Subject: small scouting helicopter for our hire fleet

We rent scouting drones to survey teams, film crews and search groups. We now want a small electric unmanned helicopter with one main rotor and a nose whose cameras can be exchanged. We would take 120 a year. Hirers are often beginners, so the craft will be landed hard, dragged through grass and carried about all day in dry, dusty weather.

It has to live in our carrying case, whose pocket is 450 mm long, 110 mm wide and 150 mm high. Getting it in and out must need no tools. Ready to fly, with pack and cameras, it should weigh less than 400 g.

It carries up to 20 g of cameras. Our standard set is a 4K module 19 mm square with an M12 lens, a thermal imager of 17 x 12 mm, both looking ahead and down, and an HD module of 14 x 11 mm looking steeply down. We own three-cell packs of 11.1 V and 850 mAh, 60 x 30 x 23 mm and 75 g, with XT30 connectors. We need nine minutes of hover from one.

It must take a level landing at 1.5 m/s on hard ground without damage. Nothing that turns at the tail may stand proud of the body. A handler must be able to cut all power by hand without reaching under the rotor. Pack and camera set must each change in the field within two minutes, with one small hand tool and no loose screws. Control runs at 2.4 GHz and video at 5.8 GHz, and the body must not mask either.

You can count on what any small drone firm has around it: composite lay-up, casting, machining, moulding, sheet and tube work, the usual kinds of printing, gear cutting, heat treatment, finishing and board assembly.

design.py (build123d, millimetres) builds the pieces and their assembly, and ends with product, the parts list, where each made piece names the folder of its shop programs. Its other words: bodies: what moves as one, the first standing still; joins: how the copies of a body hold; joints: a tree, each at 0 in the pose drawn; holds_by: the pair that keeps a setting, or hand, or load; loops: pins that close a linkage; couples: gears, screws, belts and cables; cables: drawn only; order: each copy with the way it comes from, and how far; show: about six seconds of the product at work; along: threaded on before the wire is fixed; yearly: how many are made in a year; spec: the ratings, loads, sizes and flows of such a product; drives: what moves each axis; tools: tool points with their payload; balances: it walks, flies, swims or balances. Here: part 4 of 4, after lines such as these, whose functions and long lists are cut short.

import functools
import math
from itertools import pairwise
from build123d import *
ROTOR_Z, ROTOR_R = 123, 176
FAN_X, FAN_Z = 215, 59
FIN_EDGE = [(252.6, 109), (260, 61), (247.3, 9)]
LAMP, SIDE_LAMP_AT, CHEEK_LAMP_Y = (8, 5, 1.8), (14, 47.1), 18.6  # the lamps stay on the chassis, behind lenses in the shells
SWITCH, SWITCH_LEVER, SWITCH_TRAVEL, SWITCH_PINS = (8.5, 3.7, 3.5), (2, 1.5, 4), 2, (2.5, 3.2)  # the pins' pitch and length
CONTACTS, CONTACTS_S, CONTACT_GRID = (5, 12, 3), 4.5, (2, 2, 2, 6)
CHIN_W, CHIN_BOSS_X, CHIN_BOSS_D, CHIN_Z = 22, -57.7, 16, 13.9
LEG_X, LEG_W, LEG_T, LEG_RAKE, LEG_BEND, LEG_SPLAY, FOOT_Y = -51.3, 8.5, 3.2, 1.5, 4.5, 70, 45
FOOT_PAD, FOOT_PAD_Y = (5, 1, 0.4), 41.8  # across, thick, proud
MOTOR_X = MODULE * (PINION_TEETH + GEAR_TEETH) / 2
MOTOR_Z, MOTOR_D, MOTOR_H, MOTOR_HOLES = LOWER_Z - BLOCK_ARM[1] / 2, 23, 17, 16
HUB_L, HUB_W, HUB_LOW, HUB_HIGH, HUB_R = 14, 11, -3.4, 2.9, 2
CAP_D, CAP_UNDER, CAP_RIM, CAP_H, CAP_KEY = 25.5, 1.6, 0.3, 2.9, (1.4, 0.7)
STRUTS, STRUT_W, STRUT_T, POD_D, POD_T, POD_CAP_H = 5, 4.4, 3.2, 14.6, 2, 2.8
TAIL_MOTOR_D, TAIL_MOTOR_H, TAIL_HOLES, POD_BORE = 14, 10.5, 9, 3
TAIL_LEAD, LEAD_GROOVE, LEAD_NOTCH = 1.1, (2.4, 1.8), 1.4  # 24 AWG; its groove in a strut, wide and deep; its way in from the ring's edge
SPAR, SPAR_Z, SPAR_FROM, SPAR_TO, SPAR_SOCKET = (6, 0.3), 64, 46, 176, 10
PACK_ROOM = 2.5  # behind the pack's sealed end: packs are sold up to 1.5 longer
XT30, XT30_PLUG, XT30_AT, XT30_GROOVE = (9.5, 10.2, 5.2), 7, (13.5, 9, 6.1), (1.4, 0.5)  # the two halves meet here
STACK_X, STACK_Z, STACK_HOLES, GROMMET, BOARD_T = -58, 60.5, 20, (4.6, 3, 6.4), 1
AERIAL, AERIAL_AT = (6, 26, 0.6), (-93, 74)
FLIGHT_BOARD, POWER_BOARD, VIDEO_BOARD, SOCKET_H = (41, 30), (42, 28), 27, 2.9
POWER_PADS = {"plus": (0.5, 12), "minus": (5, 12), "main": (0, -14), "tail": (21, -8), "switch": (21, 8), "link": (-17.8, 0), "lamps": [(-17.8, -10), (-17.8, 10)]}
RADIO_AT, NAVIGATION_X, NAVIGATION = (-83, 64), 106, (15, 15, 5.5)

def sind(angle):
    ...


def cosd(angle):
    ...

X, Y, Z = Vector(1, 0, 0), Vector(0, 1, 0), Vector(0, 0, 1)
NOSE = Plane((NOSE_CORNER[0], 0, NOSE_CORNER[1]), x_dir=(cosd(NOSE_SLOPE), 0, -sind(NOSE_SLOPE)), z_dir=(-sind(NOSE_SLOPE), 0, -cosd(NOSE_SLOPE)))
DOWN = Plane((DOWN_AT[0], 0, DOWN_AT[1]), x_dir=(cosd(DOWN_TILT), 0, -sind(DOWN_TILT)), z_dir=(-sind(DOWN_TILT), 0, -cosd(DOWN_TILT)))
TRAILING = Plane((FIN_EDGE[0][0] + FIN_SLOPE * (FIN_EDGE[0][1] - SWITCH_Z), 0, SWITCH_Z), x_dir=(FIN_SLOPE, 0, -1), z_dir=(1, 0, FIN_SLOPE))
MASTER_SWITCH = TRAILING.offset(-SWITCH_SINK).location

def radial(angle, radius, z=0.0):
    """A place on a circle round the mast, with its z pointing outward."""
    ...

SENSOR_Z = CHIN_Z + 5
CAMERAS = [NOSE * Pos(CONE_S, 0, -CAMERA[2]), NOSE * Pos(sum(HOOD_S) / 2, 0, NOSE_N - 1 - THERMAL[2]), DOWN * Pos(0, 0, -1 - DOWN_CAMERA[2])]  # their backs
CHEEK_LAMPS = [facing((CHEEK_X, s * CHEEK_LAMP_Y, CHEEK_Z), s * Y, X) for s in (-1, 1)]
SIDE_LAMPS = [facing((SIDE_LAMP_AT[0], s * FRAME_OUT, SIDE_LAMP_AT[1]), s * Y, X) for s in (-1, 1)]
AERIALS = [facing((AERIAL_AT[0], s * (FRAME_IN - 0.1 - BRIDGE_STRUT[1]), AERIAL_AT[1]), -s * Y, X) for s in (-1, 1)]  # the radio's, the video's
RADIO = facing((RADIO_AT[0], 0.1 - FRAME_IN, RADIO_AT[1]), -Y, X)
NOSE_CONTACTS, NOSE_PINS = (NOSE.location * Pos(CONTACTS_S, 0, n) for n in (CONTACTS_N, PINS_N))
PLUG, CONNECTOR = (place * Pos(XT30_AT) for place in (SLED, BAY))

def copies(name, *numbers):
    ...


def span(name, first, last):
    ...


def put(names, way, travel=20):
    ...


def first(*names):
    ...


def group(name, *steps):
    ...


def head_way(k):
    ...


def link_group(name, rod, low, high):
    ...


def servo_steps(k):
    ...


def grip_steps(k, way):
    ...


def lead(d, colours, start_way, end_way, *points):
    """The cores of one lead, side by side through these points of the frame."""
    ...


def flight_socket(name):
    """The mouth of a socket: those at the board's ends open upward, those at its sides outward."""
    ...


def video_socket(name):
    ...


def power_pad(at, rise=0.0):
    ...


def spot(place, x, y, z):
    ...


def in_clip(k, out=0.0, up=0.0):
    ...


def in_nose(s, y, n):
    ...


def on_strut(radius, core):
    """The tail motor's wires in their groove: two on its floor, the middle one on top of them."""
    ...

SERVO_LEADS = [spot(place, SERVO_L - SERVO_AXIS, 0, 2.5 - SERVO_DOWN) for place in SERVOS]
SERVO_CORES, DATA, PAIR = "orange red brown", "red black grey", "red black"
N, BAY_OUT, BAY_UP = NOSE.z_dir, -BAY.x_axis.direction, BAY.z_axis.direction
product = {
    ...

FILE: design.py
    # Supply: the 3S pack gives 11.1 V, 4.7 A in hover and 12 A at peak, through the XT30 pair to the power board, its 15 A fuse and its master transistor.
    # Stop: the switch in the fin's trailing edge holds that transistor on. Switched off, or with its lead broken, all is dead; pack and nose are changed so.
    # Main motor: a gate driver and six transistors, 6.5 A, three wires. Tail motor: one driver chip, 1.3 A in hover, 3.2 A at peak, three wires of 24 AWG on contacts of 3.5 A.
    # Both are governed from back-EMF, with no brake or encoder.
    # The power board feeds the side lamps and, by three pairs of the link's 1 A contacts, the flight board: 11.1 V, 1.9 A at peak.
    # There one converter gives 5 V, 3 A to the three servos alone (0.7 A each at stall). A second gives 5 V, 3 A (1.3 A drawn) to radio, navigation receiver and video module,
    # and to the regulator that makes 3.3 V, 0.3 A for processor, gyros, barometer and range sensor. The video module feeds the cheek lamps and, through the nose's connector, the cameras.
    # Radio and video module each have an aerial. The XT30 socket is the power board's own pigtail; every lead that is joined on the airframe ends in a keyed plug.
    # On the flight board, sockets of one size have the same supply on the same pins: three ways for the servos, four for 5 V, five for 3.3 V.
    "cables": [
        *(core for colour, s in (("red", 1), ("black", -1)) for core in lead(1.8, colour, -BAY_OUT, -BAY_OUT, spot(PLUG, -XT30_AT[0] - PACK_ROOM, s, 0), spot(PLUG, -XT30_PLUG, 2.5 * s, 0))),
        *lead(1.8, "red", -BAY_OUT, Z, spot(CONNECTOR, XT30[0], 2.5, 0), (19.5, 14.3, 29), (26.5, 18.5, 38), (33, 20.6, 50), in_clip(1, 0, 1.1), (53, 19.5, 52.8), (63.5, 14, 58), power_pad(POWER_PADS["plus"])),
        *lead(1.8, "black", -BAY_OUT, Z, spot(CONNECTOR, XT30[0], -2.5, 0), (20, 10.3, 26), (28.5, 17, 33.5), (34.5, 20.4, 47.6), in_clip(1, 0, -0.9), (54, 18.8, 50.4), (67, 13.5, 56.5), power_pad(POWER_PADS["minus"])),
        *(core for k in range(3) for core in lead(1.3, "black", X, Y, radial(10 * k - 20, MOTOR_D / 2 - 0.3, MOTOR_Z - 1.5).position + X * MOTOR_X, (52 + 2 * k, 2 * k - 10, 50 - k), (62 + 2 * k, -17.5, 59),
                                                  (63 + 2 * k, -20, 69), Vector(power_pad(POWER_PADS["main"], BOARD_T + 1)) + X * (2 * k - 3))),
        *(core for k in range(3) for core in lead(TAIL_LEAD, "black", (cosd(720 / STRUTS), 0, sind(720 / STRUTS)), -X, on_strut(TAIL_MOTOR_D / 2 - 0.3, k) + Y * 0.7, *(on_strut(r, k) for r in (14, 33, 36, 39)),
                                                  *((x, y + TAIL_LEAD * k, z) for x, y, z in ((178.6, -4.3, 83.3), (174.2, -5.4, 78.9), (167, -7.2, 69.5), (150, -7.2, 63), (115, -7.6, 61), (100, -8.2, 64.5))),
                                                  Vector(power_pad(POWER_PADS["tail"], -1)) + Y * 1.5 * (k - 1))),
        *(core for k, colour in enumerate(PAIR.split())
          for core in lead(0.6, colour, (-1, -1, 0), -X, spot(MASTER_SWITCH, k * SWITCH_PINS[0], 0, -SWITCH_PINS[1]),
                           *((FAN_X + 40.3 * cosd(a), y - 0.6 * k, FAN_Z + 40.3 * sind(a)) for a, y in ((55, -2.5), (72, -2), (95, 0), (120, 2), (145, 4))),
                           *((x, y - 0.6 * k, z) for x, y, z in ((168, 6, 68.5), (150, 6.5, 63), (115, 6.5, 61), (100, 7.5, 64.5))), Vector(power_pad(POWER_PADS["switch"], -1.5)) + Y * (0.5 - k))),
        *lead(0.6, SERVO_CORES, Z, -Z, SERVO_LEADS[0], (-36.8, -3.5, 89.5), (-40.6, -0.3, 84), flight_socket("servo 1")),
        *lead(0.6, SERVO_CORES, Z, -Z, SERVO_LEADS[1], (-36.8, 7.7, 89.3), (-40.8, 8.9, 84), flight_socket("servo 2")),
        *lead(0.6, SERVO_CORES, Z, -Z, SERVO_LEADS[2], (40.5, -12.5, 90), (37, -20, 85.5), (20, -20.5, 77), in_clip(3, 0, 1.15), (-16, -20.3, 76.7), (-29, -20.5, 79.5), (-38.5, -16.5, 80), (-40.6, -9.5, 74.5), flight_socket("servo 3")),
        *lead(1, DATA, Y, -Z, flight_socket("power"), (-52, 21.5, 66), (-18, 20.5, 73), in_clip(2), (18, 20.8, 75), (34, 21.5, 79.5), (44.5, 15.5, 85.5), (48, 5.5, 85), power_pad(POWER_PADS["link"], BOARD_T + SOCKET_H)),
        *lead(0.7, DATA, -X, Y, (NAVIGATION_X - NAVIGATION[0] / 2, 0, SPAR_Z + 5.7), (91.5, -1.5, 74), (83, -5, 80), (62, -11, 80), (48, -20, 77.5), (20, -20.7, 73.5), in_clip(3, 0, -1.1),
              (-16, -21, 72.5), (-44, -23, 69), (-54, -21.5, 66), flight_socket("navigation")),
        *lead(0.6, DATA, Z, -Z, spot(RADIO, 2.5, 7, 1.3), (-79.5, -13, 78), (-76.5, -4.5, 77), flight_socket("radio")),
        *lead(0.8, "grey", Z, -X, spot(RADIO, -3.5, 7, 1.3), (AERIAL_AT[0] + AERIAL[0] / 2, AERIALS[0].position.Y + 0.3, AERIAL_AT[1] + 2)),
        *lead(0.8, "grey", Z, -X, video_socket("aerial"), (-68, 7, 80), (-80, 13, 79), (AERIAL_AT[0] + AERIAL[0] / 2, AERIALS[1].position.Y - 0.3, AERIAL_AT[1] + 2)),
        # The range sensor's lead has 30 of slack in the chin, and is plugged in before that is screwed on
        *lead(0.6, DATA, -X, -Z, (CHIN_BOSS_X - 4.5, 0, SENSOR_Z + 0.7), (-68, 2.2, 19.7), (-78, 3, 21.2), (-83, 2.8, 21.9), (-85.8, 0, 22.2), (-83, -2.8, 21.9), (-77, -2.6, 21.1), (-71.8, -1, 20.5), (-68.7, -0.8, 22.4),
              (-67.5, -4, 24.2), (-68, -10, 24.9), (-69.5, -16, 26.2), (-72.5, -20, 32), (-78, -21.3, 48), (-77.3, -21.2, 65), (-75.8, -15.3, 74.2), flight_socket("range")),
        *lead(0.7, DATA, Z, -Z, flight_socket("video"), (-73.5, 9, 77.5), (-64.5, 10.5, 81), video_socket("link")),
        *lead(0.6, DATA, -N, -NOSE.x_dir, spot(CAMERAS[0], -6.5, -1.5, 0), spot(NOSE_CONTACTS, CONTACTS[0] / 2, -1.5, CONTACTS[2] / 2)),
        *lead(0.6, DATA, -N, -N, spot(CAMERAS[1], -3.5, 0, 0), in_nose(1, 0, -0.5), spot(NOSE_CONTACTS, 0, 0, CONTACTS[2])),
        *lead(0.6, DATA, -DOWN.z_dir, -NOSE.x_dir, spot(CAMERAS[2], 3.5, 0, 0), in_nose(34, 1, -9), in_nose(25, 1.5, -12), spot(NOSE_CONTACTS, CONTACTS[0] / 2, 1.5, CONTACTS[2] / 2)),
        *lead(1, DATA, -N, -Z, spot(NOSE_PINS, -1.7, 0, 0), (-95, 0, 82), (-76, 0, 82), video_socket("nose")),
        *lead(0.6, PAIR, X, -Z, spot(CHEEK_LAMPS[0], LAMP[0] / 2, 0, 0.9), (-99, -14, 66), (-91, -11, 73), (-80, -11.5, 82), (-65, -11.5, 82), Vector(video_socket("lamps")) - Y),
        *lead(0.6, PAIR, X, -Z, spot(CHEEK_LAMPS[1], LAMP[0] / 2, 0, 0.9), (-99, 14, 66), (-92, 6, 71), (-82, -4, 79), (-65, -9, 82), Vector(video_socket("lamps")) + Y),
        *(core for s, lamp, pad in zip((-1, 1), SIDE_LAMPS, POWER_PADS["lamps"])
          for core in lead(0.6, PAIR, (1, s, 0), -Z, spot(lamp, LAMP[0] / 2, 0, 1.3), (25, s * 22, 52), (36, s * 20.5, 66), (40.5, s * 16, 77), (44.5, s * 11.5, 81), power_pad(pad, BOARD_T + SOCKET_H))),
    ],
    "order": [
        *(group(f"block {k}", first(f"Bearing block-{k}"), put([f"Mast bearing outer-{k}", f"Mast bearing inner-{k}"], way, 8), put(f"Block dowel-{2 * k - 1}", -Y, 6), put(f"Block dowel-{2 * k}", Y, 6))
          for k, way in ((1, Z), (2, -Z))),
        group("gear", first("Main gear-1"), put(["One-way bearing-1", "Clutch sleeve-1"], Z, 12)),
        *(link_group(f"pitch link {k}", f"Pitch rod-{k}", k + 6, k + 8) for k in (1, 2)),
        group("driver", first("Swash driver-1"), put("Phasing pin-1", Z, 6)),
        group("scissor", first("Driver arm-1"), put(["Driver link-1", "Driver ball-1"], -X, 6), put("Hinge pin-2", -Y, 12)),
        group("swashplate", first("Swash fixed ring-1"), put(["Swash bearing outer-1", "Swash bearing inner-1"], Z, 6), put("Guide pin-1", -X, 6),
              put("Swash turning ring-1", Z, 8), put(["Swash ball race-1", "Swash ball-1"], -Z, 8), put("Balance weight-1", X, 6), put("Link screw-12", X, 8),
              *(step for k in (1, 2) for step in (put(f"@pitch link {k}", head_way(k + 6), 10), put(f"Link screw-{k + 6}", head_way(k + 6), 8)))),
        group("mast", first("Mast-1"), put("@driver", -Z, 80), put("@scissor", -X, 10), put("Hinge pin-1", -Y, 12), put("@swashplate", -Z, 85), put("Link screw-11", -X, 8),
              put("@block 2", -Z, 45), put("Mast collar-1", -Z, 40), put("@gear", -Z, 25), put("Cross pin-1", -Y, 10), put("Gear spacer-1", -Z, 12), put("@block 1", -Z, 10)),
        group("motor", first("Main motor stator-1", "Main motor bell-1"), put("Motor mount-1", Z, 14), put(copies("Motor screw", 1, 2), Z, 10), put("Pinion-1", Z, 8)),
        *(link_group(f"servo link {k}", f"Servo rod-{k}", k, k + 3) for k in (1, 2, 3)),
        group("front servos", first("Servo mount-1"), *servo_steps(1), *servo_steps(2), put(copies("Servo screw", 1, 2), X, 10), put("Swash guide-1", Z, 20), put(copies("Guide screw", 1, 2), X, 9), put("Guide shoe-1", Z, 12)),
        group("rear servo", first("Servo mount-2"), *servo_steps(3), put(copies("Servo screw", 3, 4), -X, 10)),
        group("deck", first("Board deck-1"), put(span("Threaded insert", 1, 4), Z, 6), put("Battery pad-1", -Z, 8), put("Nose pins-1", N, 6),
              put(["Cheek lamp-1", "Radio receiver-1", "Aerial-2"], -Y, 5), put(["Cheek lamp-2", "Aerial-1"], Y, 5)),
        first("Side frame-1"),
        put("@mast", Y, 60), put(span("Frame screw", 1, 4), -Y, 8),
        put("@motor", X, 40), put(span("Frame screw", 5, 6), -Y, 8),
        put("@front servos", -X, 40), put(copies("Mount screw", 2, 8), -Y, 8),
        put("@rear servo", X, 40), put(copies("Mount screw", 3, 4), -Y, 8),
        *(put(f"Link screw-{k}", head_way(k), 8) for k in (4, 5, 6)),
        put("Battery tray-1", Y, 40), put("Mount screw-6", -Y, 8),
        put("@deck", Z, 40), put(copies("Mount screw", 1, 7), -Y, 8),
        put("Spar clamp-1", Y, 40), put(copies("Mount screw", 5, 9), -Y, 8),
        put("Side frame-2", Y, 20), put(span("Frame screw", 7, 12), Y, 8), put(span("Mount screw", 10, 15), Y, 8),
        group("tail", first("Duct ring-1"), put(["Tail motor stator-1", "Tail motor bell-1"], Y), put(span("Motor screw", 3, 6), -Y, 8), put("Pod cap-1", -Y, 6), put("Tail fan-1", Y, 10), put(copies("Fan screw", 1, 2), Y, 8),
              put(["Switch body-1", "Switch lever-1"], TRAILING.z_dir, 8), put("Tail spar-1", -X, 15), put("Receiver saddle-1", -X, 70), put("Navigation receiver-1", Z, 5)),
        put("@tail", X, 50),
        put("Power board-1", Z, 30), put(span("Board screw", 1, 4), Z, 8), put("Battery socket-1", -BAY_UP, 10),
        group("flight board", first("Flight board-1"), put(span("Grommet", 1, 4), Z, 8)),
        group("video", first("Video module-1"), put(span("Grommet", 5, 8), Z, 8)),
        put("@flight board", Z, 30), put("@video", Z, 30), put(span("Stack screw", 1, 4), Z, 20),
        put([*copies("Cable clip", 1, 2), "Side lamp-2"], Y, 8), put(["Cable clip-3", "Side lamp-1"], -Y, 8),
        *(group(f"{name} shell", first(f"{name.title()} shell-1"), put(f"Threaded insert-{k + 4}", -N, 5), put(f"Cheek lens-{k}", way, 6), put(f"Side lens-{k}", way, 8))
          for k, name, way in ((1, "left", Y), (2, "right", -Y))),
        put("@left shell", -Y, 50), put("Leg bearer-1", Y, 60), put("@right shell", Y, 50), put(span("Shell screw", 1, 13), Y, 35), put("Clamp screw-1", Y, 35),

        put(["Left leg-1", "Right leg-1"], -Z, 8), put(span("Leg screw", 1, 4), -Z, 10), put([*copies("Foot pad", 1, 2), "Tail pad-1"], -Z, 4),
        group("chin", first("Chin panel-1"), put("Range sensor-1", Z, 10)),
        put("@chin", -Z, 12), put(copies("Cover screw", 3, 4), -Z, 10),
        put("Pylon fairing-1", Z, 45), put(copies("Cover screw", 1, 2), Z, 12),
        *(group(f"grip {k}", first(f"Blade grip-{k}"), put([f"Grip bearing outer-{k}", f"Grip bearing inner-{k}"], -s * X, 8)) for k, s in ((1, 1), (2, -1))),
        group("head", first("Rotor hub-1"), put("Spindle-1", X, 35), *grip_steps(1, X), *grip_steps(2, -X),
              put("Main blade-1", X, 12), put("Main blade-2", -X, 12), put(copies("Blade nut", 1, 2), -Z, 10), put(copies("Blade bolt", 1, 2), Z, 10)),
        put("@head", Z, 12), put("Hub cap-1", Z, 6), put(copies("Head screw", 1, 2), Z, 12), put("Link screw-9", -X, 8), put("Link screw-10", X, 8),
        group("pack", first("Battery sled-1"), put("Battery-1", BAY_UP, 20), put("Battery plug-1", BAY_UP, 10)),
        put("@pack", BAY_OUT, 150),
        group("camera cartridge", first("Nose insert-1"), put("Thermal imager-1", -N), put("Down camera-1", -DOWN.z_dir), put("Main camera-1", -N),
              put(span("Camera pad", 1, 3), -N), put("Camera carrier-1", -N), put(span("Cover screw", 5, 8), -N, 8), put("Nose contacts-1", -N, 6), put(copies("Screw keeper", 1, 2), -N, 4)),
        put("@camera cartridge", N, 40), put(copies("Nose screw", 1, 2), N, 12),
    ],
    "show": [
        {"move": {"master switch": SWITCH_TRAVEL}, "seconds": 0.3},
        *({"move": {"main rotor": 360 * turns, "tail fan": 1800 * turns, "servo 1": left, "servo 2": right, "servo 3": rear}, "seconds": 0.9, "steady": True}
          for turns, (left, right, rear) in enumerate([(22, 22, 22), (32, 32, 4), (33, 0, 16), (-32, -32, -4)], 1)),
        {"move": {"main rotor": 360 * 4 + 90, "tail fan": 1800 * 4 + 480, "servo 1": 0, "servo 2": 0, "servo 3": 0}, "seconds": 0.7},
        {"move": {"master switch": 0}, "seconds": 0.3},
        {"move": {"blade fold 1": -90, "blade fold 2": 90}, "seconds": 0.9},
        {"move": {"blade fold 1": 0, "blade fold 2": 0}, "seconds": 0.7},
    ],
    "spec": {
        "grams": 300,
        "size": [ROTOR_R + FIN_EDGE[1][0], 2 * FOOT_Y, ROTOR_Z + HUB_HIGH + CAP_H],
        "volts": 11.1, "watts": 52, "run_hours": 0.15,
        "loads": [{"joint": "main rotor", "newton_metres": 0.15}, {"on": "Main blade-1", "newtons": 90, "way": [1, 0, 0], "at": [90, 0, ROTOR_Z]},  # peak torque, a blade's pull at speed
                  {"on": "Left leg-1", "newtons": 75, "way": [0, 0, 1], "at": [LEG_X - LEG_RAKE, -FOOT_PAD_Y, FOOT_PAD[1]]}],  # a landing at 1.5 m/s, on legs of 21 N a mm
    },
}
